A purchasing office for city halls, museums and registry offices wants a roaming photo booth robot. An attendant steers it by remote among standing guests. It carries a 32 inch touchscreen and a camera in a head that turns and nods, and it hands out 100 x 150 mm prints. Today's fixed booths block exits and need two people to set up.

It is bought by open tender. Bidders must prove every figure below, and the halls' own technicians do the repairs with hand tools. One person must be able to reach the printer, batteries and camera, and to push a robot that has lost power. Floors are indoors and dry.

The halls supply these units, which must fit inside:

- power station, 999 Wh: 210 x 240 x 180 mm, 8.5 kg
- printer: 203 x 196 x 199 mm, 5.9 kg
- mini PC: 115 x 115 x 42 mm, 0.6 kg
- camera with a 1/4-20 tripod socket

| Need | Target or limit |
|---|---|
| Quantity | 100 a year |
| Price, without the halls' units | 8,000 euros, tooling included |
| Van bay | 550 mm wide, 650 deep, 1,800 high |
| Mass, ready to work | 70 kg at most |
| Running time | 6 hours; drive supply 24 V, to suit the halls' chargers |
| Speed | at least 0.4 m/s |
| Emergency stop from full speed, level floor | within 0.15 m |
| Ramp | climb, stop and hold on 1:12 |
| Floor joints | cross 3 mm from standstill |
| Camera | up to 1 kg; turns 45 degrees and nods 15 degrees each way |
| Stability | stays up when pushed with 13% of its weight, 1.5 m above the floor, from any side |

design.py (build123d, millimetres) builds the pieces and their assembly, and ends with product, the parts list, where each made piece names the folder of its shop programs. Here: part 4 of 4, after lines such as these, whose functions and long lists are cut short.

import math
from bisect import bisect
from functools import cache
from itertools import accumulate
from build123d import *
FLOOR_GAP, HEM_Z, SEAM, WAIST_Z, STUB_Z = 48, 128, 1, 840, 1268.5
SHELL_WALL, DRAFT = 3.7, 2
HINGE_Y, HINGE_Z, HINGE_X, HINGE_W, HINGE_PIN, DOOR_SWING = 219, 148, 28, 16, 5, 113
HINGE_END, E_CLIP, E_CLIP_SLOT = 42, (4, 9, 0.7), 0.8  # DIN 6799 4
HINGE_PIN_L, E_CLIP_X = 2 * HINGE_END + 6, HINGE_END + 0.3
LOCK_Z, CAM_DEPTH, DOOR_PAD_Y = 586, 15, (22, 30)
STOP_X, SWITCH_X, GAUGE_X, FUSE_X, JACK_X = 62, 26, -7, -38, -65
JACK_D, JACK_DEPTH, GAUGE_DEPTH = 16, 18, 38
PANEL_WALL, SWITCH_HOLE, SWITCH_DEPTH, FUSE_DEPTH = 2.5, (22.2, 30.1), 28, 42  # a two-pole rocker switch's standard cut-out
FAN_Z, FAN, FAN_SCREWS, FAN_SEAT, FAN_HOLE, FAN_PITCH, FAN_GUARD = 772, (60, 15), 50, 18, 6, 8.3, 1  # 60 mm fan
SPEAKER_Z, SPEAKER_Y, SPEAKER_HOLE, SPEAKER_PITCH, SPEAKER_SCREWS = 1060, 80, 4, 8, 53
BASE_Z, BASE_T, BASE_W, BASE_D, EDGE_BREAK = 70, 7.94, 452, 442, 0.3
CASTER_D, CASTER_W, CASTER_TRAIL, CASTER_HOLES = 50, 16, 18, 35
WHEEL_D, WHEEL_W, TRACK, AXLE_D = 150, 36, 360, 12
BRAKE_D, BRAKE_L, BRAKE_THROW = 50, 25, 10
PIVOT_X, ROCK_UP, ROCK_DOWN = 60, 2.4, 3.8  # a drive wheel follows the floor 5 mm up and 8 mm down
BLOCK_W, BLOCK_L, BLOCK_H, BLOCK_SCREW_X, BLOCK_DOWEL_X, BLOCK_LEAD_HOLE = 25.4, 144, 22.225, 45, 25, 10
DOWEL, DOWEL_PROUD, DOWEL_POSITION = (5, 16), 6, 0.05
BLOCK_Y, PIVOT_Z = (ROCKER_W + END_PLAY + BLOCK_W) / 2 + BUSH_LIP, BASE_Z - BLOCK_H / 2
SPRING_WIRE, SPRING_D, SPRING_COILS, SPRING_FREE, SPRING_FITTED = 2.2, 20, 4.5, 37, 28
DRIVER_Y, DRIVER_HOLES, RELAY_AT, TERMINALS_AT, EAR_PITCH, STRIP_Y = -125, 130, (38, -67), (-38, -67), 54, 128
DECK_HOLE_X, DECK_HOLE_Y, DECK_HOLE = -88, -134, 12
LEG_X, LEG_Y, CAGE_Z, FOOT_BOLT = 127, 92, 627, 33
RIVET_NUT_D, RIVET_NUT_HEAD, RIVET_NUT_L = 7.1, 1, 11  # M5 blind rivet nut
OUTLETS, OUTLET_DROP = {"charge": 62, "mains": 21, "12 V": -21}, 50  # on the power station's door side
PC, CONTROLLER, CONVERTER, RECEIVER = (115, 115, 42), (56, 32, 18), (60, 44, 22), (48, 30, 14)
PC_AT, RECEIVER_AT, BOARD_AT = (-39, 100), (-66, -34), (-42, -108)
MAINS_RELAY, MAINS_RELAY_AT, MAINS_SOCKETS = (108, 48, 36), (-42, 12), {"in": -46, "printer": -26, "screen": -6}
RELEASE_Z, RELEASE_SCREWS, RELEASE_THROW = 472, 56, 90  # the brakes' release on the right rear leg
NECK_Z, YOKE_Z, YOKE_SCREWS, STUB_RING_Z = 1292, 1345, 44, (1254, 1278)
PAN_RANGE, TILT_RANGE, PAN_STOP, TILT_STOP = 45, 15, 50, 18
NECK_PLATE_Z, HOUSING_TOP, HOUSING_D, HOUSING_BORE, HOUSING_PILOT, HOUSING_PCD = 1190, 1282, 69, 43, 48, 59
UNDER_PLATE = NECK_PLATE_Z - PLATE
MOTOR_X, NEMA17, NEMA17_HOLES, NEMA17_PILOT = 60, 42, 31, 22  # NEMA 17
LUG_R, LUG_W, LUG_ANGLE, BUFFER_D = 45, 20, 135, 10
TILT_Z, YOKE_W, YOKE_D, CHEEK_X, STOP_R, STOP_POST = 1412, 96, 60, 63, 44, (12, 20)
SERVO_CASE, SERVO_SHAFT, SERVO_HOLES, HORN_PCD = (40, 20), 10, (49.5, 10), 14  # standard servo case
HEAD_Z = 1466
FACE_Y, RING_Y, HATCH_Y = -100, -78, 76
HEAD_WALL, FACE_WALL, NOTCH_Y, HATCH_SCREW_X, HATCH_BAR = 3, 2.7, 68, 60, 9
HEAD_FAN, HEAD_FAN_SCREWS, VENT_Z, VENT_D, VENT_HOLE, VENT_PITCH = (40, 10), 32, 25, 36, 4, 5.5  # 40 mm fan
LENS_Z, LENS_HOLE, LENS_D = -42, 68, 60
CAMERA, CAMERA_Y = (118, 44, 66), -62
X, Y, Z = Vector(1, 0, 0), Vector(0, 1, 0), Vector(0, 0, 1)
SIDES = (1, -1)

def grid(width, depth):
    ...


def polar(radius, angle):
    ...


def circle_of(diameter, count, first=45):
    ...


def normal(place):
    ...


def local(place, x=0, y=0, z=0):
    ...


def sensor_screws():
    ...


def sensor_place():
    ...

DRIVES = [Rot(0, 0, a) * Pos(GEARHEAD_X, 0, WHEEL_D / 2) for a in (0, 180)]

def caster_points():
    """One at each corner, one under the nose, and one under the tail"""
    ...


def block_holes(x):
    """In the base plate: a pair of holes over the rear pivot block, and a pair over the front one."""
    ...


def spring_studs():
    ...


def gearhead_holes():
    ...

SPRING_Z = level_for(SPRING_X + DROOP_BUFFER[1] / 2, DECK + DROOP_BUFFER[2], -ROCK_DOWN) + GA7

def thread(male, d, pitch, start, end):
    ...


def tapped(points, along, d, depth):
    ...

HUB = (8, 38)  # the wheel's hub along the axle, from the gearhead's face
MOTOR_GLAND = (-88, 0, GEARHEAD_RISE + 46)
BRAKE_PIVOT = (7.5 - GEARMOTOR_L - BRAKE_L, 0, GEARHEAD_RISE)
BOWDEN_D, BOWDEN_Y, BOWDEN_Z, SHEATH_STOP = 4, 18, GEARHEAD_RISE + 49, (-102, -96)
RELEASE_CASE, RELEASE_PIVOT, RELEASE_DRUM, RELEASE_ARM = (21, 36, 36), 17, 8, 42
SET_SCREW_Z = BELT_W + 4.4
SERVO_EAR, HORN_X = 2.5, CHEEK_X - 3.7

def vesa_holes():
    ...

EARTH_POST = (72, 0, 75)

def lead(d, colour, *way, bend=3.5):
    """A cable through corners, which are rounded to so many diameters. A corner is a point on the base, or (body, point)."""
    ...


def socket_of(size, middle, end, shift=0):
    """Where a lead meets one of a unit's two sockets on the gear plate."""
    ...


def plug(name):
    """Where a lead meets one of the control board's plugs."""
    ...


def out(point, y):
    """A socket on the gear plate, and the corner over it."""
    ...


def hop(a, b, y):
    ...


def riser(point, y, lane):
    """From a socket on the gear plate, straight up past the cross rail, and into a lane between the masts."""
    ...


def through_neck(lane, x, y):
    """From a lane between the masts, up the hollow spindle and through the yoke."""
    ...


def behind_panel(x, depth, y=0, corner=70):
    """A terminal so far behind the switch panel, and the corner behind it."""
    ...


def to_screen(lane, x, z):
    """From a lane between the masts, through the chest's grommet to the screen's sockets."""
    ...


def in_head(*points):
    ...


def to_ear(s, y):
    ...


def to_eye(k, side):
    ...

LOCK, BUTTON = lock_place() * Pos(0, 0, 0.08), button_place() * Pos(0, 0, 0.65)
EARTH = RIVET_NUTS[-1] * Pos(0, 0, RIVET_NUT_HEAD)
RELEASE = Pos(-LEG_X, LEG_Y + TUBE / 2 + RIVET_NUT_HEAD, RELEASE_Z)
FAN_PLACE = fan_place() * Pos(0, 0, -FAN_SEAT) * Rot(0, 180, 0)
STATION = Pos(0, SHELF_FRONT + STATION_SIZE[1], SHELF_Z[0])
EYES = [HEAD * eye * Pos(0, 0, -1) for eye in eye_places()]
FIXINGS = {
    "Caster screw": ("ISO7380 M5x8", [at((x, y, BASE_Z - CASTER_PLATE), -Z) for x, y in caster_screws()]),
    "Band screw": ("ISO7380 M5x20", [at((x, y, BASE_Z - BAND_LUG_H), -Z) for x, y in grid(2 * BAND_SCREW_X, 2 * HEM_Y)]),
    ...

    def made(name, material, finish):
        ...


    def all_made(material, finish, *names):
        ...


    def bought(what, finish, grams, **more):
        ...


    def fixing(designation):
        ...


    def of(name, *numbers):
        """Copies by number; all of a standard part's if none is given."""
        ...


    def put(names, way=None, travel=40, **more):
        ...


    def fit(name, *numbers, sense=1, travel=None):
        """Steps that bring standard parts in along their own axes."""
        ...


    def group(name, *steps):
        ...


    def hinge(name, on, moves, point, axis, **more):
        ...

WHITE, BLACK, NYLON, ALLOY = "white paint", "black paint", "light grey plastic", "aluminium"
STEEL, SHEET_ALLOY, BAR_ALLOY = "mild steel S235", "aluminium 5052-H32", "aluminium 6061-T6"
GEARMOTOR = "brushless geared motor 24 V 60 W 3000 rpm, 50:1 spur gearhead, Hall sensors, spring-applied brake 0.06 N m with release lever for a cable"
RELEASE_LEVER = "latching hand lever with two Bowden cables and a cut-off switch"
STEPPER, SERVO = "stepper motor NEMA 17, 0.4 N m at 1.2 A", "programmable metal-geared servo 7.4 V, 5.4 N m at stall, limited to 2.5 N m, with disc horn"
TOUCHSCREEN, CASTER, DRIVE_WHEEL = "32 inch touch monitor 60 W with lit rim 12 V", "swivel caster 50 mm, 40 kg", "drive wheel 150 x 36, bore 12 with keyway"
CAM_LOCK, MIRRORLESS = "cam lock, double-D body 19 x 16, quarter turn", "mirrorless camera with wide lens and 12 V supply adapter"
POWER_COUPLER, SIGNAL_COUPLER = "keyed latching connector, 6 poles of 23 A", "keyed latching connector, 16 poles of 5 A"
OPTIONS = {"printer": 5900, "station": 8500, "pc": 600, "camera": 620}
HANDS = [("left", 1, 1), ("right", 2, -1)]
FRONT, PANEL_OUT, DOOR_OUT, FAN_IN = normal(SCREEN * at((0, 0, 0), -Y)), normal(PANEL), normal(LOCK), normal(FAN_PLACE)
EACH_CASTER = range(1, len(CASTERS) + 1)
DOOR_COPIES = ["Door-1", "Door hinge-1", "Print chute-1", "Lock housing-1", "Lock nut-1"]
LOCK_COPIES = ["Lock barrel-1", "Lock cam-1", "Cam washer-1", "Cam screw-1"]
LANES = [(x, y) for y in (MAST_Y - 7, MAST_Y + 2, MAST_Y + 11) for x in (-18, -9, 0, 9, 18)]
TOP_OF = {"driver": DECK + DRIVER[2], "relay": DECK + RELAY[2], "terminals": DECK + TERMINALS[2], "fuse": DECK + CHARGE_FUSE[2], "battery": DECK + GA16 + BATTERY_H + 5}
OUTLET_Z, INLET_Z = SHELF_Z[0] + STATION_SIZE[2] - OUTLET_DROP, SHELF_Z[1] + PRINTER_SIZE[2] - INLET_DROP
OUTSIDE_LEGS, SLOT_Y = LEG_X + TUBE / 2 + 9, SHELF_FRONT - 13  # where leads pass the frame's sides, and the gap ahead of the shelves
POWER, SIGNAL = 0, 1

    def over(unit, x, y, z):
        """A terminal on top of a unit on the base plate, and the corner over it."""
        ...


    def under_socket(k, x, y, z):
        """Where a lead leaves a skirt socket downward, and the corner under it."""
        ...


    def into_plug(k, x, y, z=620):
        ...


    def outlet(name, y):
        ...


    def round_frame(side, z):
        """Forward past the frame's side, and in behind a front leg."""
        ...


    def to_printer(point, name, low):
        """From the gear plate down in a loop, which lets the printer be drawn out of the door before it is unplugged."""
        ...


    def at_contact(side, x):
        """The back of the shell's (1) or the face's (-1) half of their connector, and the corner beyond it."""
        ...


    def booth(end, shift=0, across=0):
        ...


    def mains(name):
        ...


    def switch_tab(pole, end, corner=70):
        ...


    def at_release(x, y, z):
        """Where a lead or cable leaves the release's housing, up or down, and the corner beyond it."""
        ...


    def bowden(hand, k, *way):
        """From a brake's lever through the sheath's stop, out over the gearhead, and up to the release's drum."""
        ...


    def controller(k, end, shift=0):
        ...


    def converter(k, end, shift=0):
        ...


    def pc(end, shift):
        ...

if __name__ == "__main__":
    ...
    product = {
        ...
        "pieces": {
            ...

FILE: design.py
            **all_made("PA12", WHITE, "Collar", "Stub ring", "Neck", "Switch panel", "Print chute"),
            **all_made("PA12", NYLON, "Band lug", "Hem bracket", "Hinge bracket", "Door hinge", "Lock keeper", "Seam strap", "Fan ring", "Speaker ring", "Left shoulder block",
                       "Right shoulder block", "Spindle pulley"),
            **made("Waist ring", "resin", NYLON),
            **made("Face ring", "resin", "#b4e0fa plastic"),
            **made("Eye ring", "resin", "#f2b496 plastic"),
            **made("Ear ring", "resin", "#eeeaee plastic"),
            **made("Crest", "resin", "#f0e2d8 plastic"),
            **made("Lens hood", "resin", "black plastic"),
            **all_made("acrylic", "black plastic", "Visor", "Pupil"),
            **all_made(STEEL, BLACK, "Base plate", "Rocker", "Battery tray", "Battery clamp", "Foot", "Leg", "Side rail", "Cross rail",
                       "Mast", "Mast cap", "Tie bar", "Shelf", "Chest bracket", "Screen rail"),
            **all_made(SHEET_ALLOY, "black anodised aluminium", "Yoke", "Cradle"),
            **made("Gear plate", SHEET_ALLOY, ALLOY),
            **all_made(BAR_ALLOY, ALLOY, "Pivot block", "Neck plate", "Bearing housing", "Bearing sleeve", "Spindle", "Screen spacer"),
            **all_made("stainless steel 303", "stainless steel", "Rocker axle", "Hinge pin", "Pivot pin"),
            **made("Drive spring", "spring steel", "blackened steel"),
            **made("Spring guide", "acetal (POM)", "white plastic"),
            **made("Control board", "FR4", "green plastic"),
            **{name: fixing(size) for name, (size, _) in FIXINGS.items()},
            "Sensor screw": {"bought": FIXINGS["Sensor screw"][0], "finish": "blackened steel"},
            "Gearmotor": bought(GEARMOTOR, "dark grey paint", 2300, threads=tapped([(0, y, z) for y, z in gearhead_holes()], -X, 5, 16)),
            "Gearmotor shaft": bought(GEARMOTOR, "steel", 72, threads=tapped([(HUB[1] - 1, 0, 0)], -X, 5, 13)),
            "Brake lever": bought(GEARMOTOR, "zinc steel", 18),
            "Release housing": bought(RELEASE_LEVER, "black plastic", 110),
            "Release lever": bought(RELEASE_LEVER, "red plastic", 20),
            "Rocker buffer": bought("rubber buffer ring 20 x 8, bore 8, 70 Shore A", "black rubber", 2.6, material="rubber"),
            "Pivot bush": bought("flanged polymer plain bush 12 x 14 x 12", "dark grey plastic", 1),
            "Rocker washer": bought("large washer DIN 9021 6.4 x 18 x 1.6", "stainless steel", 2.8),
            "Wheel key": bought("parallel key DIN 6885 4x4x20", "steel", 2.5),
            "Wheel hub": bought(DRIVE_WHEEL, ALLOY, 280),
            "Tyre": bought(DRIVE_WHEEL, "black rubber", 300, material="rubber"),
            "Axle washer": bought("large washer 5.3 x 20 x 1.5", "zinc steel", 3.5),
            "Rivet nut": bought("blind rivet nut M5, knurled", "zinc steel", 2, threads=tapped([(0, 0, RIVET_NUT_HEAD)], -Z, 5, RIVET_NUT_HEAD + RIVET_NUT_L)),
            "Caster plate": bought(CASTER, "zinc steel", 60),
            "Caster fork": bought(CASTER, "zinc steel", 65),
            "Caster wheel": bought(CASTER, "grey plastic", 40),
            "Battery": bought("lithium-ion battery pack 24 V 15 Ah with protection board, thermistor and fuse", "#2a62b8 plastic", 2100),
            "Wheel driver": bought("dual brushless motor driver 24 V 2 x 10 A with two brake outputs", ALLOY, 320),
            "Stop relay": bought("power relay 24 V 40 A with coil diode", "black plastic", 45),
            "Terminal block": bought("distribution terminal block 30 A, fused branches", "grey plastic", 40),
            "Charge fuse": bought("fuse module 5 A with blocking diode", "black plastic", 25),
            "Booth relay": bought("relay module 12 V 20 A with 12 V coil and fused outlets", "black plastic", 70),
            "Mains relay": bought("two-pole power relay 250 V 10 A with 12 V coil, reinforced insulation (8 mm, 4 kV) from coil to contacts, "
                                  "in an insulated box with three earthed, touch-proof mains sockets", "grey plastic", 170),
            "Power socket": bought(POWER_COUPLER, "black plastic", 14),
            "Power plug": bought(POWER_COUPLER, "black plastic", 14),
            "Signal socket": bought(SIGNAL_COUPLER, "white plastic", 10),
            "Signal plug": bought(SIGNAL_COUPLER, "white plastic", 10),
            "Shell contact": bought("spring-pin connector, 8 poles of 2 A", "black plastic", 2),
            "Face contact": bought("contact pad strip, 8 poles of 2 A", "black plastic", 2),
            "Light converter": bought("DC converter 24 V to 12 V 5 A", ALLOY, 90),
            "Servo converter": bought("DC converter 24 V to 7.4 V 5 A", ALLOY, 90),
            "Light controller": bought("radio LED controller 12 V 4 A", "white plastic", 35),
            "Radio receiver": bought("joystick radio receiver 2.4 GHz 5 V with fail-safe", "black plastic", 15),
            "Mini PC": bought("mini PC 12 V 35 W", "dark grey paint", OPTIONS["pc"]),
            "Power station": bought("portable power station: lithium battery 999 Wh with protection board and thermistor, 500 W", "dark grey plastic", OPTIONS["station"]),
            "Printer": bought("dye-sublimation photo printer 100 x 150 mm", "grey plastic", OPTIONS["printer"]),
            "Station strap": bought("hook-and-loop webbing strap 25 x 1000", "black fabric", 28, material="fabric"),
            "Printer strap": bought("hook-and-loop webbing strap 25 x 1000", "black fabric", 28, material="fabric"),
            "Loom strap": bought("hook-and-loop cable strap 12 x 200", "black fabric", 2, material="fabric"),
            "Battery pad": bought("self-adhesive EPDM foam tape 20 x 3", "black rubber", 1, material="foam"),
            "Door pad": bought("self-adhesive EPDM foam tape 8 x 3", "black rubber", 0.2, material="foam"),
            "Earth lug": bought("serrated ring terminal M5", "zinc steel", 1.5),
            "Fan": bought("fan 60 x 60 x 15, 12 V 1.5 W", "black plastic", 40),
            "Head fan": bought("fan 40 x 40 x 10, 12 V 0.7 W", "black plastic", 14),
            "Finger guard": bought("steel finger guard 60 mm, holes on a 50 mm square", "zinc steel", 7),
            "Range sensor": bought("ultrasonic range sensor 5 V", "black plastic", 30,
                                   threads=[thread(False, 3, 0.5, local(p, z=-SHELL_WALL), local(p, z=-13)) for p in sensor_screws()]),
            "Skirt light": bought("RGB LED bar 12 V 2 W, self-adhesive", "white plastic", 12),
            "Face light": bought("tunable white LED strip 12 V 3.5 W (4.8 W a metre), self-adhesive", "white plastic", 15),
            "Eye light": bought("RGB LED ring 37 mm 12 V 0.7 W", "white plastic", 3),
            "Ear light": bought("RGB LED ring 68 mm 12 V 1.5 W", "white plastic", 6),
            "Speaker": bought("Bluetooth speaker module 12 V 10 W", "black plastic", 170),
            "Stop button": bought("latching stop button 22 mm, 2 NC, 5 A", "red plastic", 45, threads=[thread(True, 22, 1, (0, 0, 0), (0, 0, -14))]),
            "Chest button": bought("push button 22 mm with ring light, for the PC", "stainless steel", 25, threads=[thread(True, 22, 1, (0, 0, 0), (0, 0, -14))]),
            "Button nut": bought("panel nut M22x1", "black plastic", 3, threads=[thread(False, 22, 1, (0, 0, 0), (0, 0, -4))]),
            "Hinge clip": {"bought": f"DIN6799 {E_CLIP[0]}"},
            "Main switch": bought("snap-in rocker switch, two poles, 24 V DC 20 A, cut-out 30.1 x 22.2", "black plastic", 15, material="PA6"),
            "Battery gauge": bought("charge gauge 22 mm for a 24 V lithium pack, with low-charge buzzer", "black plastic", 22, threads=[thread(True, 22, 1, (0, 0, 0), (0, 0, -14))]),
            "Charge socket": bought("panel charging socket 16 mm, 5 sunk contacts of 7 A, with cap", "black plastic", 14, threads=[thread(True, JACK_D, 1, (0, 0, 0), (0, 0, -10))]),
            "Socket nut": bought("panel nut M16x1", "zinc steel", 3, threads=[thread(False, JACK_D, 1, (0, 0, 0), (0, 0, -4))]),
            "Fuse holder": bought("panel fuse holder 20 A with 15 A slow fuse 6.3 x 32", "black plastic", 12, threads=[thread(True, 12, 1, (0, 0, 0), (0, 0, -10))]),
            "Fuse nut": bought("panel nut M12x1", "black plastic", 1, threads=[thread(False, 12, 1, (0, 0, 0), (0, 0, -4))]),
            "Lock housing": bought(CAM_LOCK, "chrome", 18, threads=[thread(True, 19, 1, (0, 0, 0), (0, 0, -13))]),
            "Lock barrel": bought(CAM_LOCK, "chrome", 15, threads=tapped([(0, 0, -CAM_DEPTH - 2.5)], Z, 4, 9)),
            "Lock cam": bought("straight cam 46 mm for a 19 mm lock", "zinc steel", 17),
            "Cam washer": bought("large washer DIN 9021 4.3 x 12 x 1", "zinc steel", 0.8),
            "Lock nut": bought("panel nut M19x1", "zinc steel", 5, threads=[thread(False, 19, 1, (0, 0, 0), (0, 0, -4))]),
            "Shoulder washer": bought("large washer DIN 9021 6.4 x 18 x 1.6", "stainless steel", 2.8),
            "Deck grommet": bought("rubber grommet 12 mm", "black rubber", 1, material="rubber"),
            "Grommet": bought("rubber grommet 32 mm", "black rubber", 4, material="rubber"),
            "Screen case": bought(TOUCHSCREEN, BLACK, 4600, threads=tapped(vesa_holes(), -Y, 6, 12)),
            "Screen panel": bought(TOUCHSCREEN, "#55565a plastic", 3900),
            "Screen rim": bought(TOUCHSCREEN, "#8fdcdc plastic", 250),
            "Bezel screw": bought(TOUCHSCREEN, "stainless steel", 0.2),
            "Pan bearing outer": bought("sealed ball bearing 6807-2RS 35 x 47 x 7", "steel", 19),
            "Pan bearing inner": bought("sealed ball bearing 6807-2RS 35 x 47 x 7", "steel", 10),
            "Tilt bearing outer": bought("flanged ball bearing F696-2RS 6 x 15 x 5", "steel", 3),
            "Tilt bearing inner": bought("flanged ball bearing F696-2RS 6 x 15 x 5", "steel", 1),
            "Circlip": bought("spiral retaining ring (circlip without lugs) 33 x 39.5 x 1.5, for a 35 shaft", "blackened steel", 4, material="spring steel", flexible=True),
            "Pan motor": bought(STEPPER, BLACK, 280, threads=tapped(grid(NEMA17_HOLES, NEMA17_HOLES), Z, 3, 5)),
            "Pan motor shaft": bought(STEPPER, "steel", 8),
            "Motor pulley": bought("timing pulley HTD 3M, 15 teeth, bore 5", ALLOY, 6, threads=tapped([(8, 0, SET_SCREW_Z)], -X, 3, 5.5)),
            "Pan belt": bought("timing belt HTD 240-3M-9", "black rubber", 6, material="rubber"),
            "Pan buffer": bought("steel stop pin with urethane sleeve 10 x 10, M5 stud", "black plastic", 5, threads=[thread(True, 5, 0.8, (0, 0, 0), (0, 0, -6))]),
            "Home sensor": bought("Hall proximity switch M8, 5 V", "chrome", 10, threads=[thread(True, 8, 1, (0, 0, -2), (0, 0, 28))]),
            "Stop post": bought("round spacer 12 x 20, tapped M6", "stainless steel", 14, threads=tapped([(0, 0, 0)], Z, 6, STOP_POST[1])),
            "Tilt servo": bought(SERVO, "#a02828 paint", 72),
            "Servo horn": bought(SERVO, ALLOY, 6, threads=tapped([(CHEEK_X, y, z) for y, z in circle_of(HORN_PCD, 4)], -X, 3, CHEEK_X - HORN_X)),
            "Camera": bought(MIRRORLESS, "black plastic", OPTIONS["camera"] - 20, threads=[thread(False, 6.35, 1.27, (0, 0, 0), (0, 0, 7))]),
            "Camera lens": bought(MIRRORLESS, "#262c44 plastic", 20),
            "Tripod screw": bought("tripod thumb screw 1/4-20", "stainless steel", 12, threads=[thread(True, 6.35, 1.27, (0, 0, 0), (0, 0, -8))]),
        },
        "bodies": {
            "base": ["Base plate-1"],
            **{f"{hand} rocker": [f"Rocker-{k}", f"Gearmotor-{k}", *of("Gearhead screw", *range(4 * k - 3, 4 * k + 1)),
                                  *[c for name in ("Rocker axle", "Rocker bolt", "Rocker washer", "Rocker nut") for c in of(name, 2 * k - 1, 2 * k)]] for hand, k, _ in HANDS},
            **{f"{hand} brake lever": [f"Brake lever-{k}"] for hand, k, _ in HANDS},
            "release lever": ["Release lever-1"],
            **{f"{hand} wheel": [f"{name}-{k}" for name in ("Gearmotor shaft", "Wheel key", "Wheel hub", "Tyre", "Axle washer", "Axle screw")] for hand, k, _ in HANDS},
            **{f"caster fork {k}": [f"Caster fork-{k}"] for k in EACH_CASTER},
            **{f"caster wheel {k}": [f"Caster wheel-{k}"] for k in EACH_CASTER},
            "door": DOOR_COPIES,
            "lock": LOCK_COPIES,
            "pan rotor": ["Pan motor shaft-1", "Motor pulley-1", "Set screw-1"],
            "neck": ["Spindle-1", *of("Pan bearing inner", 1, 2), "Circlip-1", "Spindle pulley-1", "Neck-1", "Yoke-1", "Tilt servo-1", "Tilt bearing outer-1",
                     *[c for name in ("Pulley screw", "Home magnet", "Neck washer", "Neck screw", "Neck insert", "Yoke screw", "Servo screw") for c in of(name)]],
            "head": ["Cradle-1", "Servo horn-1", "Tilt bearing inner-1", "Pivot pin-1", "Stop post-1", "Camera-1", "Camera lens-1", "Tripod screw-1", "Head shell-1", "Head hatch-1",
                     "Crest-1", "Face ring-1", "Face light-1", "Visor-1", "Lens hood-1", "Head fan-1", "Shell contact-1", "Face contact-1",
                     *[c for name in ("Eye ring", "Pupil", "Eye light", "Ear light", "Ear ring", "Ear cap") for c in of(name, 1, 2)],
                     *[c for name in ("Horn screw", "Pivot screw", "Stop screw", "Shell magnet", "Face magnet", "Shell insert", "Shell screw", "Hatch insert", "Hatch screw",
                                      "Head fan insert", "Head fan screw", "Ear insert", "Ear screw") for c in of(name)]],
        },
        "joins": [
            # The frame is MIG welded in a jig.
            *[[f"Leg-{k}", other, "weld"] for k in range(1, 5) for other in (f"Foot-{k}", f"Side rail-{(k + 1) // 2}")],
            *[[a, b, "weld"] for k in (1, 2) for a, b in ((f"Side rail-{k}", "Cross rail-1"), *((f"Mast-{k}", other) for other in ("Cross rail-1", "Mast cap-1", "Tie bar-1", "Tie bar-2")))],
            *[[f"{name}-{k + 1}", f"Pivot block-{k // each + 1}", "press"] for name, each in (("Pivot bush", 4), ("Block dowel", 2)) for k in range(2 * each)],
            *[[f"Wheel key-{k}", f"Gearmotor shaft-{k}", "press"] for k in (1, 2)],
            *[[f"Rivet nut-{k}", f"Leg-{leg}", "crimp"] for k, leg in enumerate((1, 2, 3, 4, 1, 2, 3, 4, 2, 2, 4, 4, 1, 1, 3, 3, 3), 1)],
            *[[c, host, "press"] for name, host in (("Standoff", "Gear plate-1"), ("Unit nut", "Gear plate-1"), ("Rail nut", "Chest bracket-1")) for c in of(name)],
            *[[f"Pan bearing inner-{k}", "Spindle-1", "press"] for k in (1, 2)],
            ["Tilt bearing outer-1", "Yoke-1", "press"],
            ["Tilt bearing inner-1", "Pivot pin-1", "press"],
            *[[f"Hem insert-{k}", "Hinge bracket-1" if k % 2 else "Hem bracket-1", "press"] for k in range(1, 5)],
            *[[f"Shoulder insert-{k}", f"{hand.title()} shoulder block-1", "press"] for hand, k, _ in HANDS],
            *[[c, host, "press"] for name, host in (("Stub insert", "Stub ring-1"), ("Neck insert", "Neck-1")) for c in of(name)],

            # Resin doesn't melt: there the same inserts are set in epoxy, and so are the magnets.
            *[[c, host, "glue"] for name, host in (("Waist insert", "Waist ring-1"), ("Shell insert", "Head shell-1"), ("Hatch insert", "Head shell-1"), ("Ear insert", "Head shell-1"),
                                                   ("Head fan insert", "Head shell-1"), ("Shell magnet", "Head shell-1"), ("Face magnet", "Face ring-1"), ("Home magnet", "Spindle pulley-1")) for c in of(name)],
            *[[a, b, "magnet"] for a, b in zip(of("Face magnet"), of("Shell magnet"))],
            ["Main switch-1", "Switch panel-1", "snap"],
            ["Station strap-1", "Power station-1", "tie"], ["Station strap-1", "Shelf-1", "tie"],
            ["Printer strap-1", "Printer-1", "tie"], ["Printer strap-1", "Shelf-2", "tie"],
            *[[f"Loom strap-{k}", f"Tie bar-{k}", "tie"] for k in (1, 2)],
            # Shells and what stands inside them are bonded with methacrylate adhesive; lights and foam pads are self-adhesive.
            *[[a, b, "glue"] for a, b in (("Skirt front-1", "Skirt back-1"), ("Hem bracket-1", "Skirt front-1"), ("Hinge bracket-1", "Skirt back-1"), ("Waist ring-1", "Skirt front-1"),
                                          ("Waist ring-1", "Skirt back-1"), ("Lock keeper-1", "Skirt back-1"), ("Switch panel-1", "Skirt back-1"), ("Fan ring-1", "Skirt back-1"),
                                          ("Door hinge-1", "Door-1"), ("Print chute-1", "Door-1"), ("Door pad-1", "Lock keeper-1"), ("Speaker ring-1", "Torso back-1"),
                                          ("Crest-1", "Head shell-1"), ("Visor-1", "Face ring-1"), ("Face light-1", "Face ring-1"), ("Lens hood-1", "Visor-1"),
                                          ("Shell contact-1", "Head shell-1"), ("Face contact-1", "Face ring-1"))],
            *[[a, b, "glue"] for hand, k, _ in HANDS for a, b in (
                (f"Band lug-{k}", "Base band-1"), (f"Seam strap-{k}", "Skirt front-1"), (f"Seam strap-{k}", "Skirt back-1"), (f"Skirt light-{k}", "Base plate-1"),
                (f"Battery pad-{k}", f"Battery clamp-{k}"), (f"{hand.title()} shoulder block-1", "Torso back-1"),
                (f"Upper arm-{k}", f"{hand.title()} shoulder-1"), (f"Forearm-{k}", f"Upper arm-{k}"), (f"Eye ring-{k}", "Visor-1"), (f"Pupil-{k}", f"Eye ring-{k}"),
                (f"Eye light-{k}", f"Eye ring-{k}"), (f"Ear light-{k}", "Head shell-1"), (f"Ear cap-{k}", f"Ear ring-{k}"))],
        ],
        "joints": [
            *[hinge(f"{hand} rocking", "base", f"{hand} rocker", (s * PIVOT_X, 0, PIVOT_Z), Y * -s, range=[-ROCK_DOWN, ROCK_UP], holds_by="load") for hand, _, s in HANDS],
            *[hinge(f"{hand} wheel", f"{hand} rocker", f"{hand} wheel", (s * TRACK / 2, 0, WHEEL_D / 2), X) for hand, _, s in HANDS],
            *[hinge(f"{hand} brake", f"{hand} rocker", f"{hand} brake lever", local(DRIVES[k - 1], *BRAKE_PIVOT), Y * s, range=[0, BRAKE_THROW]) for hand, k, s in HANDS],
            hinge("brake release", "base", "release lever", local(RELEASE, y=RELEASE_PIVOT), X, range=[0, RELEASE_THROW], holds_by=["Release housing-1", "Release lever-1"]),
            *[hinge(f"caster swivel {k}", "base", f"caster fork {k}", (x, y, BASE_Z), Z) for k, (x, y) in enumerate(caster_points(), 1)],
            *[hinge(f"caster roll {k}", f"caster fork {k}", f"caster wheel {k}", (x, y + CASTER_TRAIL, CASTER_D / 2), X) for k, (x, y) in enumerate(caster_points(), 1)],
            hinge("pan", "base", "neck", (0, 0, NECK_Z), Z, range=[-PAN_RANGE, PAN_RANGE]),
            hinge("pan rotor", "base", "pan rotor", (MOTOR_X, 0, NECK_PLATE_Z), Z),
            hinge("tilt", "neck", "head", (0, 0, TILT_Z), X, range=[-TILT_RANGE, TILT_RANGE]),
            hinge("door", "base", "door", (0, HINGE_Y, HINGE_Z), -X, range=[0, DOOR_SWING], after={"lock": 90}, holds_by=["Lock cam-1", "Lock keeper-1"]),
            hinge("lock", "door", "lock", LOCK.position, DOOR_OUT, range=[0, 90], holds_by=["Lock housing-1", "Lock barrel-1"]),
        ],
        "stops": [
            *[{"joint": f"{hand} rocking", "at": angle, "between": [f"Rocker-{k}", other]}
              for hand, k, _ in HANDS for angle, other in ((ROCK_UP, "Base plate-1"), (-ROCK_DOWN, f"Rocker buffer-{2 * k}"))],
            {"joint": "door", "at": DOOR_SWING, "between": ["Door hinge-1", "Hinge bracket-1"]},
        ],
        "springs": [{"copy": f"Drive spring-{k}", "from": ["left rocker" if x > 0 else "right rocker", [x, y, SPRING_Z]], "to": ["base", [x, y, SPRING_Z + SPRING_FITTED]]}
                    for k, (x, y) in enumerate(spring_studs(), 1)],
        "couples": [
            {"follows": "pan rotor", "drive": "pan", "between": ["Motor pulley-1", "Spindle pulley-1"], "belt": "Pan belt-1"},
            *[{"follows": f"{hand} brake", "drive": "brake release", "ratio": BRAKE_THROW / RELEASE_THROW, "cable": True} for hand, _, _ in HANDS],
        ],
        # Springs close the wheels' brakes whenever the driver has no power: 3 N m at each wheel, where a 1:12 ramp asks 2 and 3.8 would lift the rear casters.
        # To push a robot that has no power, the lever inside the service door is latched up: it holds both brakes open.
        # The driver starts and stops the wheels at 0.7 m/s2 at most.
        # The servo's torque limit keeps the chin's force under 40 N; without power the head sinks to its stop.
        # The ranges of pan and tilt are the controller's; their stops lie a few degrees beyond.
        "drives": [
            *[{"joint": f"{hand} wheel", "by": [f"Gearmotor-{k}", f"Gearmotor shaft-{k}"], "rated": 7.7, "peak": 11.5, "speed": 360, "brake": True} for hand, k, _ in HANDS],
            {"joint": "pan", "by": ["Pan motor-1", "Pan motor shaft-1"], "rated": 1.2, "peak": 1.5, "speed": 60},
            {"joint": "tilt", "by": ["Tilt servo-1", "Servo horn-1"], "rated": 2, "peak": 2.5, "speed": 40},
        ],
        "tools": [{"on": "Cradle-1", "at": [0, CAMERA_Y, HEAD_Z + LENS_Z], "payload_kg": 1}],
        "rolls": {"along": [0, -1, 0], "wheels": [*([f"{hand} wheel", f"Tyre-{k}"] for hand, k, _ in HANDS), *([f"caster roll {k}", f"Caster wheel-{k}"] for k in EACH_CASTER)]},
        # Supply rails
        #   24 V, 15 A: battery (360 Wh, for 6 hours at 50 W), fuse, the main switch's first pole, terminal block, and a return lead of its own. From there: the stop relay,
        #     the light converter, the battery gauge, and the control board (1 A), whose DRV8825 drives the pan stepper (1.2 A a phase).
        #   24 V behind the stop relay: the wheel driver (2 x 3.8 A, 2 x 5.7 A peak) with the two brakes' coils (2 x 0.25 A), and the servo converter.
        #   12 V, 5 A: light converter, for the three light controllers (eyes, ears and skirt; face ring; screen rim) and the speaker.
        #   7.4 V, 5 A: servo converter, through the control board's 10 A plugs to the tilt servo (2 A at its torque limit).
        #   5 V, 0.5 A: the control board's regulator, for its processor, the radio receiver, the range sensor and the home sensor.
        #   Booth supply, 500 W: power station, 999 Wh, of which 899 can be used. Screen (60 W), idle printer (12), PC (35), camera (6), fans and relay coils (4)
        #     draw 130 W from its cells with the converters' losses: 780 Wh in 6 hours, which leaves enough for 200 prints. Its earth post is wired to the frame.
        #   Booth 230 V: through the mains relay, which breaks both poles, to screen and printer. Each mains lead has a socket of its own,
        #     and reinforced insulation parts the relay's contacts from its coil.
        #   Booth 12 V, 4 A: through the booth relay to PC, camera and both fans, so the booth never runs without the fans. The main switch's second pole feeds
        #     both relays' coils from the station, so a flat drive battery leaves the booth on. The PC reads camera and chest button, and works the printer by USB.
        #   Charging: one plug from the twin charger. Two poles go through the charge fuse and its diode (3 A) to the battery, two to the power station's
        #     own input (5 A); both pairs are dead without the charger. The fifth pole tells the control board, which then holds the stop relay open.
        # The battery's, relay's and wheel driver's heavy leads and the earth lead are single cores; every other lead has its return inside it.
        # Each wheel motor's lead carries its three phases, its Hall sensors and its brake, and is plugged at the motor. The stop button lies in series with
        # the relay's coil: it cuts the wheel driver and the servo, and the brakes close. Its second contact disables the stepper's driver.
        # At a standstill, or on loss of the radio, the control board has the driver stop the wheels and close the brakes.
        # The brake release's switch lies in the stop button's loop, so the drives stay off while the brakes are held open.
        # The gauge shows the drive battery's charge, and sounds at 20%. The control board reports the charge to the PC, which warns on the screen;
        # at 10% the board holds the wheels to a crawl, and the PC finishes its print and shuts down in order.
        # All that is built into the skirt hangs on two plugs on the rear legs, which are reached through the door with the printer drawn out.
        # The skirt's fan draws air in round the base plate, past the electronics, and out through the skirt's back.
        "cables": [
            # in the skirt
            lead(6, "red", *behind_panel(FUSE_X, FUSE_DEPTH, -3, 86), *into_plug(POWER, -5, 18, 624)),
            lead(4, "red", *behind_panel(FUSE_X, FUSE_DEPTH, 3, 72), *switch_tab(1, 1, 72)[::-1]),
            lead(6, "red", *switch_tab(1, -1, 66), (60, 56, 636), *into_plug(POWER, 5, 9, 630)),
            lead(6, "black", *behind_panel(JACK_X, JACK_DEPTH, 2, 56), *into_plug(POWER, -5, 8, 646)),
            lead(4, "grey", *behind_panel(JACK_X, JACK_DEPTH, -3, 50), (0, 66, 626), *into_plug(SIGNAL, 5, 5, 618)),
            lead(4, "yellow", *behind_panel(STOP_X, 40), *into_plug(SIGNAL, 5, 19, 636)),
            *[lead(2.5, "blue", *behind_panel(GAUGE_X, GAUGE_DEPTH, 6 * s, 56), *into_plug(SIGNAL, 5, 12 + 1.5 * s, 626 + 2 * s)) for s in SIDES],
            *[lead(2.5, "brown", *switch_tab(-1, s, 50), (-40, 76, 674 + 2 * s), (-100, 72, 660 + 2 * s), *into_plug(SIGNAL, -5, 12 + 1.5 * s, 624 + 2 * s)) for s in SIDES],
            lead(4, "orange", local(FAN_PLACE, -FAN[0] / 2 + 1, 0, FAN[1]), local(FAN_PLACE, -FAN[0] / 2 + 1, 0, 45), (-80, 70, 710), *into_plug(SIGNAL, -5, 5, 650)),
            lead(4, "grey", local(sensor_place(), z=-22), local(sensor_place(), z=-45), (-140, -172, 240), (-212, -70, 310), (-196, 70, 440), (-150, 84, 600),
                 *into_plug(SIGNAL, -5, 19, 614)),
            # battery, charging and drives
            lead(6, "red", (66, 112, TOP_OF["battery"]), (122, 112, TOP_OF["battery"]), (122, 130, 215), *under_socket(POWER, -5, 18, 500)[::-1]),
            lead(5, "black", (54, 114, TOP_OF["battery"] + 5), (54, 114, 192), *over("terminals", 12, 5, 192)[::-1]),
            lead(6, "red", *under_socket(POWER, 5, 18, 500), (140, 124, 186), (100, 132, 180), (-50, 20, 180), *over("terminals", -12, 5, 180)[::-1]),
            lead(4, "black", *under_socket(POWER, 5, 9, 500), (156, 112, 480), (156, 112, 170), (148, 50, 170), *over("fuse", 0, 10, 170)[::-1]),
            lead(4, "black", *over("fuse", 0, -10, 150), (86, 20, 150), (86, 100, TOP_OF["battery"]), (66, 100, TOP_OF["battery"])),
            lead(4, "black", *under_socket(POWER, -5, 9, 510), (110, 116, 490), (110, 150, 460), (112, 190, 365), (OUTLETS["charge"], 197, 365), *outlet("charge", 197)[::-1]),
            lead(4, "yellow", *under_socket(SIGNAL, 5, 19, RELEASE_Z + RELEASE_CASE[2] / 2)),
            lead(4, "yellow", *at_release(5, 12, 172), (-90, 112, 172), (-80, 40, 172), *over("relay", -8, 8, 172)[::-1]),
            lead(4, "blue", *under_socket(SIGNAL, 5, 12, 506), (-156, 122, 498), (-156, 112, 166), (-156, -32, 166), (-46, -32, 166), *over("terminals", -4, 5, 166)[::-1]),
            bowden("left", 1, (146, BOWDEN_Y, 146), (146, -36, 198), (-166, -36, 198), (-166, 70, 290), (-160, 136, 350)),
            bowden("right", 2, (-124, -BOWDEN_Y, 146), (-174, 0, 200), (-174, 76, 296), (-166, 138, 358)),
            lead(5, "red", *over("terminals", 4, -5, 135), *over("relay", -8, 0, 135)[::-1]),
            lead(5, "red", *over("relay", 8, -8, 140), *over("driver", 20, 0, 140)[::-1]),
            lead(5, "black", *over("driver", -10, 0, 145), *over("terminals", -4, -5, 145)[::-1]),
            *[lead(6, "black", *over("driver", s * 50, 0, 180), (s * 64, -40, 186), (f"{hand} rocker", (s * 64, 0, 180)), (f"{hand} rocker", local(DRIVES[k - 1], *MOTOR_GLAND)))
              for hand, k, s in HANDS],
            lead(4, "green", local(EARTH, 0, 14, 2), local(EARTH, 0, 35, 2), local(STATION, LEG_X, 6, EARTH_POST[2]), local(STATION * Pos(EARTH_POST), y=28), local(STATION * Pos(EARTH_POST), y=6)),
            # gear plate
            lead(5, "red", *over("terminals", -12, -5, 165), (-34, -100, 200), (-34, -100, converter(0, 1, -6).Z), *out(converter(0, 1, -6), -100)[::-1]),
            lead(4, "red", *over("relay", 8, 0, 160), (-26, -108, 200), (-26, -108, converter(1, 1).Z), *out(converter(1, 1), -108)[::-1]),
            lead(4, "red", *hop(converter(0, 1), plug("supply"), -90)),
            lead(4, "brown", *under_socket(SIGNAL, -5, 12, 522), (-OUTSIDE_LEGS, 114, 470), (-OUTSIDE_LEGS + 6, SLOT_Y, 470), (booth(1).X - 3, SLOT_Y, 470), *out(booth(1, 5, -3), SLOT_Y)[::-1]),
            lead(4, "brown", *hop(booth(1, 0, 3), socket_of(MAINS_RELAY, MAINS_RELAY_AT, 0), -94)),
            lead(4, "grey", *hop(plug("link"), pc(1, -3) - X * 4, -88)),
            lead(4, "orange", *hop(converter(1, 0), plug("servo supply"), -80)),
            lead(4, "orange", *hop(converter(0, 0, 5), controller(0, 0, -5), -108)),
            *[lead(4, "orange", *hop(controller(k, 0, 5), controller(k + 1, 0, -5), -112)) for k in (0, 1)],
            lead(4, "grey", *hop(plug("radio"), socket_of(RECEIVER, RECEIVER_AT, 1), -116)),
            lead(4, "grey", *out(plug("wheels"), -112), (plug("wheels").X, -112, TOP_OF["driver"])),
            lead(4, "yellow", *out(plug("relay"), -108), (56, -108, 208), *over("relay", 0, -8, 175)[::-1]),
            lead(4, "grey", *under_socket(SIGNAL, -5, 19, 520), (-OUTSIDE_LEGS, 128, 500), *round_frame(-1, 252), (plug("range").X, SLOT_Y, 252), *out(plug("range"), -100)[::-1]),
            lead(4, "grey", *under_socket(SIGNAL, 7, 6, 512), *round_frame(-1, 508), (-OUTSIDE_LEGS, SLOT_Y, 262), (plug("charger").X, SLOT_Y, 262), *out(plug("charger"), -100)[::-1]),
            # lights under the base
            lead(4, "white", *out(controller(0, 1, -5), -70), (-60, -70, 235), (DECK_HOLE_X, DECK_HOLE_Y, 150), (DECK_HOLE_X, DECK_HOLE_Y, FLOOR_GAP + 2),
                 (-60, -STRIP_Y, FLOOR_GAP + 2), (-60, -STRIP_Y, BASE_Z - 5)),
            lead(4, "white", *[(0, s * y, z) for s in (-1, 1) for y, z in [(STRIP_Y - 40, PIVOT_Z), (STRIP_Y - 16, BASE_Z - 2.5), (STRIP_Y - 6, BASE_Z - 2.5)][::s]]),
            # pan unit, speaker, fan and chest button
            lead(4, "grey", *riser(plug("stepper"), -92, LANES[14]), (*LANES[14], 1060), (MOTOR_X, 48, 1130), (MOTOR_X, 48, NECK_PLATE_Z + 14),
                 (MOTOR_X - 4, 42, NECK_PLATE_Z + 33), (MOTOR_X - 4, NEMA17 / 2 + 6, NECK_PLATE_Z + 33)),
            lead(4, "grey", *riser(plug("home"), -98, LANES[10]), (*LANES[10], 1060), (-64, 34, 1130), (-64, 34, NECK_PLATE_Z + 42),
                 (*polar(LUG_R, LUG_ANGLE), NECK_PLATE_Z + 42), (*polar(LUG_R, LUG_ANGLE), UNDER_PLATE + 32)),
            lead(4, "orange", *riser(controller(2, 0, 5), -108, LANES[13]), (*LANES[13], SPEAKER_Z), (0, 20, SPEAKER_Z), (0, SPEAKER_Y - 23, SPEAKER_Z)),
            lead(4, "orange", *under_socket(SIGNAL, -7, 6, 530), (-160, 112, 526), (-156, SLOT_Y - 6, 490), (-96, SLOT_Y - 6, 490), *out(booth(0, -6, -3), -76)[::-1]),
            lead(4, "black", *out(pc(0, 6), -86), (-8, -86, 600), (-70, -76, 690), (-66, -30, 800), local(BUTTON, z=-50), local(BUTTON, z=-22)),
            # head
            lead(4, "orange", *riser(plug("servo"), -96, LANES[12]), *through_neck(LANES[12], 4, 4), ("neck", (26, 3, YOKE_Z + 18)), ("neck", (26, 3, TILT_Z - 30))),
            lead(4, "black", *riser(pc(0, 0), -78, LANES[6]), *through_neck(LANES[6], -4, -4), ("neck", (-8, 12, TILT_Z - 18)),
                 *in_head((-18, 14, -34), (-26, -6, -25), (-26, CAMERA_Y + CAMERA[1] / 2 + 2, -25))),
            lead(4, "black", *riser(booth(0, 5, 3), -100, LANES[9]), *through_neck(LANES[9], 0, 8), ("neck", (-10, 18, TILT_Z - 20)),
                 *in_head((-26, 22, -32), (-34, -4, -25), (-34, CAMERA_Y + CAMERA[1] / 2 + 2, -25))),
            lead(4, "orange", *riser(booth(0, -1, -3), -86, LANES[7]), *through_neck(LANES[7], 0, 0), ("neck", (10, 18, TILT_Z - 20)),
                 *in_head((19, 30, VENT_Z), (19, HATCH_Y - HATCH_BAR - HEAD_FAN[1], VENT_Z))),
            lead(4, "white", *riser(controller(0, 1, 5), -94, LANES[11]), *through_neck(LANES[11], -4, 4), ("neck", (-4, 22, TILT_Z - 10)), *in_head((-30, 30, -6)), *to_ear(-1, 4)),
            lead(4, "white", *to_ear(-1, -4)[::-1], *to_ear(1, 4)),
            lead(4, "white", *to_ear(1, -4)[::-1], *at_contact(1, 6)[::-1]),
            lead(4, "white", *riser(controller(1, 1), -102, LANES[8]), *through_neck(LANES[8], 4, -4), ("neck", (4, -10, TILT_Z - 10)), *in_head((4, 0, -10)), *at_contact(1, -6)[::-1]),
            # on the face
            lead(4, "white", *at_contact(-1, 6), *to_eye(0, 1)),
            lead(4, "white", *to_eye(0, -1)[::-1], *to_eye(1, -1)),
            lead(4, "white", *at_contact(-1, -6), *in_head((-32, RING_Y - 22, 94), (-32, RING_Y + 14, 94), (-32, RING_Y + 14, 116.5), (-32, RING_Y - 3, 116.5))),
            # booth
            lead(4, "white", *riser(controller(2, 1), -110, LANES[1]), *to_screen(LANES[1], -4, 7)),
            lead(6, "black", *riser(pc(1, 6), -82, LANES[2]), *to_screen(LANES[2], 0, -6)),
            lead(4, "black", *riser(pc(1, 0), -73, LANES[3]), *to_screen(LANES[3], 6, 4)),
            lead(6, "black", *outlet("mains", 210), (120, 192, OUTLET_Z - 8), *round_frame(1, OUTLET_Z), (mains("in").X, SLOT_Y, OUTLET_Z), *out(mains("in"), SLOT_Y)[::-1]),
            lead(4, "black", *outlet("12 V", 214), (124, 192, OUTLET_Z - 17), *round_frame(1, OUTLET_Z - 9), (booth(1).X, SLOT_Y, OUTLET_Z - 5), *out(booth(1, -5), SLOT_Y)[::-1]),
            lead(6, "black", *out(mains("screen"), -80), (-24, -90, 440), (-24, -90, CAGE_Z), (LANES[5][0], -80, 690), (*LANES[5], 735), *to_screen(LANES[5], -7, 0)),
            lead(4, "black", *out(booth(0, -1, 3), -98), (-64, -90, 436), (-54, -80, 484), *out(pc(0, -6), -80)[::-1]),
            lead(6, "black", *to_printer(mains("printer"), "mains", 320)),
            lead(4, "black", *to_printer(pc(1, -6), "USB", 428)),
        ],
        # Screws in the drives, casters, pivot blocks, pan unit and tilt unit are set with medium-strength thread locker.
        "order": [
            # chassis
            put("Base plate-1"), put("Deck grommet-1", Z, 15),
            put(["Wheel driver-1", "Stop relay-1", "Terminal block-1", "Charge fuse-1"], Z, 120), *fit("Deck screw"),
            put("Battery tray-1", Z, 120), put("Battery-1", Z, 120),
            *[step for k in (1, 2) for step in (group(f"clamp {k}", put(f"Battery clamp-{k}"), put(f"Battery pad-{k}", -Z, 90)), put(f"@clamp {k}", Z, 120))], *fit("Clamp screw"),
            # frame and equipment
            group("frame", put("Cross rail-1"), put("Side rail-1", X), put("Side rail-2", -X), put(of("Leg", 1, 3), Y), put(of("Leg", 2, 4), -Y), put(of("Foot", 1, 2, 3, 4), -Z),
                  put(of("Mast", 1, 2), Z), put("Mast cap-1", Z), put(of("Tie bar", 1, 2), -Y)),
            put("@frame", Z, 150), *fit("Foot bolt"), *fit("Foot nut"),
            put(of("Rivet nut", 1, 2, 5, 6), -X, 20), put(of("Rivet nut", 3, 4, 7, 8), X, 20), put(of("Rivet nut", 9, 10, 11, 12), -Y, 20),
            put(of("Rivet nut", 13, 14, 15, 16, 17), Y, 20), put("Earth lug-1", Y, 10), *fit("Earth screw"), put(["Power socket-1", "Signal socket-1"], Y, 20), *fit("Socket screw"),
            *[step for k in (1, 2) for step in (put(f"Shelf-{k}", Y, 230), *fit("Shelf screw", *range(4 * k - 3, 4 * k + 1)))],
            put(["Release housing-1", "Release lever-1"], Y, 20), *fit("Release screw"),
            group("electronics", put("Gear plate-1"), *fit("Standoff", sense=-1), *fit("Unit nut"),
                  put(["Mini PC-1", "Radio receiver-1", "Booth relay-1", "Mains relay-1", *of("Light controller", 1, 2, 3), "Light converter-1", "Servo converter-1"], Y, 50), *fit("Unit screw"),
                  put("Control board-1", Y, 50), *fit("Board screw")),
            put("@electronics", -Y, 120), *fit("Gear plate screw"), put(of("Loom strap", 1, 2), in_place="tied"),
            # pivot blocks from below, drives from the sides, and their springs
            *[step for k in (1, 2) for step in (
                group(f"block {k}", put(f"Pivot block-{k}"), put(of("Pivot bush", 4 * k - 3, 4 * k - 1), Y, 15), put(of("Pivot bush", 4 * k - 2, 4 * k), -Y, 15),
                      *fit("Block dowel", 2 * k - 1, 2 * k, sense=-1)),
                put(f"@block {k}", -Z))], *fit("Block washer"), *fit("Block screw"),
            *[step for hand, k, s in HANDS for step in (
                group(f"{hand} drive", put(f"Rocker-{k}"), put([f"Gearmotor-{k}", f"Gearmotor shaft-{k}", f"Brake lever-{k}"], X * -s, 160),
                      *fit("Gearhead screw", *range(4 * k - 3, 4 * k + 1)), put(f"Wheel key-{k}", Z, 8),
                      put([f"Wheel hub-{k}", f"Tyre-{k}"], X * s), put(f"Axle washer-{k}", X * s, 20), *fit("Axle screw", k)),
                put(f"@{hand} drive", X * s, 210))],
            put(of("Rocker axle", 1, 3), Y), put(of("Rocker axle", 2, 4), -Y), put(of("Rocker washer", 1, 2, 3, 4), -Z), put(of("Rocker nut"), -Z), *fit("Rocker bolt"),
            put(of("Rocker buffer", 1, 2), -X, 25), put(of("Rocker buffer", 3, 4), X, 25), *fit("Spring stud"),
            *[put(of(name, 2 * k - 1, 2 * k), path=[[0, 0, rise], [100 * s, 0, 0]])
              for name, rise in (("Drive spring", 60), ("Spring guide", 55), ("Guide washer", 30), ("Preload nut", 30)) for _, k, s in HANDS],
            # band and casters
            put(of("Skirt light", 1, 2), -Z),
            group("band", put("Base band-1"), put(of("Band lug", 1, 2), Z, 80)),
            put("@band", -Z, 130), *fit("Band screw"),
            *[put([f"Caster plate-{k}", f"Caster fork-{k}", f"Caster wheel-{k}"], -Z, 75) for k in EACH_CASTER], *fit("Caster screw", travel=BASE_Z),
            # skirt
            group("panel", put("Switch panel-1"), put(["Stop button-1", "Main switch-1", "Battery gauge-1", "Fuse holder-1", "Charge socket-1"], PANEL_OUT, 60),
                  put(["Button nut-1", "Button nut-3", "Fuse nut-1", "Socket nut-1"], -PANEL_OUT, 45)),
            group("door", put("Door-1"), put("Print chute-1", -Y), put(["Lock housing-1", "Lock barrel-1"], DOOR_OUT, 25), put("Lock nut-1", -DOOR_OUT, 20)),
            group("waist", put("Waist ring-1"), *fit("Waist insert")),
            group("hinge", put("Hinge bracket-1"), *fit("Hem insert", 1, 3), put("Door hinge-1", (Z - Y).normalized(), 45),
                  put("Hinge pin-1", X, HINGE_PIN_L + 5), put(of("Hinge clip", 1, 2), -Y, 12)),
            group("hem", put("Hem bracket-1"), *fit("Hem insert", 2, 4)),
            group("apron", put("Skirt front-1"), put("@hem", Y, 260), put("Range sensor-1", -normal(sensor_place()), 60), *fit("Sensor screw")),
            group("skirt", put("Skirt back-1"), put("@hinge", -Y, 260), put("Lock keeper-1", -Y, 200), put("Door pad-1", DOOR_OUT, 15), put("@panel", -PANEL_OUT, 180),
                  put("Fan ring-1", FAN_IN, 60), put("Fan-1", FAN_IN, 60), put("Finger guard-1", FAN_IN, 40), *fit("Fan screw"), put("@door", Y, 100),
                  put("Lock cam-1", -DOOR_OUT, 20), put("Cam washer-1", -DOOR_OUT, 10), *fit("Cam screw"),
                  *[put(f"Seam strap-{k}", X * -s) for _, k, s in HANDS], put("@waist", -Y, 110), put("@apron", -Y, 130)),
            put("@skirt", Z, 1120), *fit("Hem screw"),
            *[put(name, path=[[0, 0, 9], [-14 * s, 0, 0], [0, 0, 29], [-80 * s, 0, 0], [0, -90, 0], [0, 0, 300]]) for name, s in (("Power plug-1", 1), ("Signal plug-1", -1))],
            *[step for unit, strap in (("Power station-1", "Station strap-1"), ("Printer-1", "Printer strap-1"))
              for step in (put(unit, Y, 310, aside={c: [0, 500, 0] for c in DOOR_COPIES + LOCK_COPIES}), put(strap, in_place="tied"))],
            # pan unit
            group("spindle", put("Spindle-1"), put(["Pan bearing outer-2", "Pan bearing inner-2"], -Z, 115), put("Bearing sleeve-1", -Z, 110),
                  put(["Pan bearing outer-1", "Pan bearing inner-1"], -Z, 75), put("Circlip-1", in_place="opened")),
            # The endless belt is laid round the large pulley, the small one is hooked into its loop, and both slide onto their shafts together.
            group("pulleys", put("Spindle pulley-1"), *fit("Home magnet"), put("Pan belt-1", in_place="wound"), put("Motor pulley-1", path=[[-14, 0, 0], [0, 0, 25]])),
            group("pan unit", put("Neck plate-1"), put("Home sensor-1", Z), *fit("Sensor nut", travel=35), put(of("Pan buffer", 1, 2), -Z, 15),
                  put("Bearing housing-1", Z), *fit("Housing screw"), put("@spindle", Z, 120),
                  put(["Pan motor-1", "Pan motor shaft-1"], Z, 130), *fit("Motor screw"),
                  put("@pulleys", -Z, 25), *fit("Pulley screw"), *fit("Set screw")),  # the motor is then drawn out in its slots
            put("@pan unit", Z), *fit("Cap screw"),
            # neck and head
            group("ring", put("Stub ring-1"), *fit("Stub insert")),
            put("@ring", Z, 50), put("Collar-1", Z, 50), *fit("Collar screw"),
            group("neck", put("Neck-1"), *fit("Neck insert")),
            put("@neck", Z, 20), *fit("Neck washer", travel=45), *fit("Neck screw"),
            group("yoke", put("Yoke-1"), put(["Tilt bearing outer-1", "Tilt bearing inner-1"], -X, 12), put("Pivot pin-1", -X, 12), put(["Tilt servo-1", "Servo horn-1"], X, 35), *fit("Servo screw")),
            put("@yoke", Z, 20), *fit("Yoke screw"),
            group("camera", put("Cradle-1"), put(["Camera-1", "Camera lens-1"], Z, 80), put("Tripod screw-1", -Z, 15)),
            put("@camera", -Y, 80), *fit("Horn screw"), *fit("Pivot screw"), put("Stop post-1", X, 25), *fit("Stop screw"),
            group("skull", put("Head shell-1"), *fit("Shell insert"), *fit("Hatch insert"), *fit("Ear insert"), *fit("Shell magnet", sense=-1), put("Crest-1", Z, 30),
                  put("Shell contact-1", -Y, 15), *fit("Head fan insert"), put("Head fan-1", -Y, 150), *fit("Head fan screw"),
                  *[put(f"{name}-{k}", X * s, 20) for name in ("Ear light", "Ear ring") for _, k, s in HANDS], *fit("Ear screw", travel=35), *[put(f"Ear cap-{k}", X * s, 10) for _, k, s in HANDS]),
            put("@skull", Y, 140), *fit("Shell screw"),
            group("face", put("Visor-1"), put("Lens hood-1", Y),
                  *[put(f"{name}-{k}", normal(EYES[k - 1]) * sense, 15) for name, sense in (("Eye ring", 1), ("Pupil", 1), ("Eye light", -1)) for k in (1, 2)],
                  put("Face ring-1", Y, 20), put("Face light-1", Y, 20), *fit("Face magnet", sense=-1), put("Face contact-1", Y, 15)),
            put("@face", -Y, 70), put("Head hatch-1", Y, 20), *fit("Hatch screw"),
            # torso and arms
            put(of("Screen spacer", 1, 2, 3, 4), -Y, 40), *fit("Mast screw"),
            *[group(f"{hand} block", put(f"{hand.title()} shoulder block-1"), *fit("Shoulder insert", k)) for hand, k, _ in HANDS],
            group("back", put("Torso back-1"), *[put(f"@{hand} block", X * -s) for hand, _, s in HANDS], put("Speaker ring-1", -Y, 100), put("Speaker-1", -Y, 100), *fit("Speaker screw")),
            group("chest", put("Torso front-1"), put("Grommet-1", -Y, 15), put("Chest button-1", normal(BUTTON), 30), put("Button nut-2", -normal(BUTTON), 25)),
            put("@back", Y, 140), put("@chest", -Y, 140), *fit("Waist screw"), *fit("Stub screw"),
            *[step for hand, k, s in HANDS for step in (
                group(f"{hand} arm", put(f"{hand.title()} shoulder-1"), put(f"Upper arm-{k}", -Z, 20), put(f"Forearm-{k}", -Z, 25)),
                put(f"@{hand} arm", X * s, 60), put(f"Shoulder washer-{k}", X * s, 15), *fit("Shoulder bolt", k))],
            # screen
            group("bracket", put("Chest bracket-1"), *fit("Rail nut")),
            put("@bracket", -Y), *fit("Bracket screw"),
            group("screen", put(["Screen case-1", "Screen panel-1", "Screen rim-1", *of("Bezel screw", 1, 2, 3, 4)]), put(of("Screen rail", 1, 2), -FRONT), *fit("VESA screw")),
            put("@screen", FRONT, 60), *fit("Rail screw"),
        ],
        "show": [
            {"move": {"roll": 450}, "seconds": 1.6},
            {"move": {"pan": 40, "tilt": -10}, "seconds": 1},
            {"move": {"pan": -40, "tilt": 12}, "seconds": 1.4},
            {"move": {"pan": 0, "tilt": 0}, "seconds": 0.8},
            {"light": True, "seconds": 0.6},
            {"move": {"roll": 0}, "seconds": 1.6},
        ],
        # The dowels' holes are drilled and reamed through hardened jig bushes.
        "tolerances": {
            "Base plate": {"datums": [[0, BLOCK_Y, 0]],
                           "features": [{"at": [x, y, BASE_T / 2], "size": "H7", "position": DOWEL_POSITION} for x, y in block_holes(BLOCK_DOWEL_X)]},
            "Pivot block": {"datums": [[0, 0, BLOCK_H / 2]],
                            "features": [{"at": [s * BLOCK_DOWEL_X, 0, 0], "size": "H7", "position": DOWEL_POSITION} for s in SIDES]},
        },
        "spec": {"size": [500, 590, 1630], "grams": 45000 + sum(OPTIONS.values()), "volts": 24, "run_hours": 6},
    }
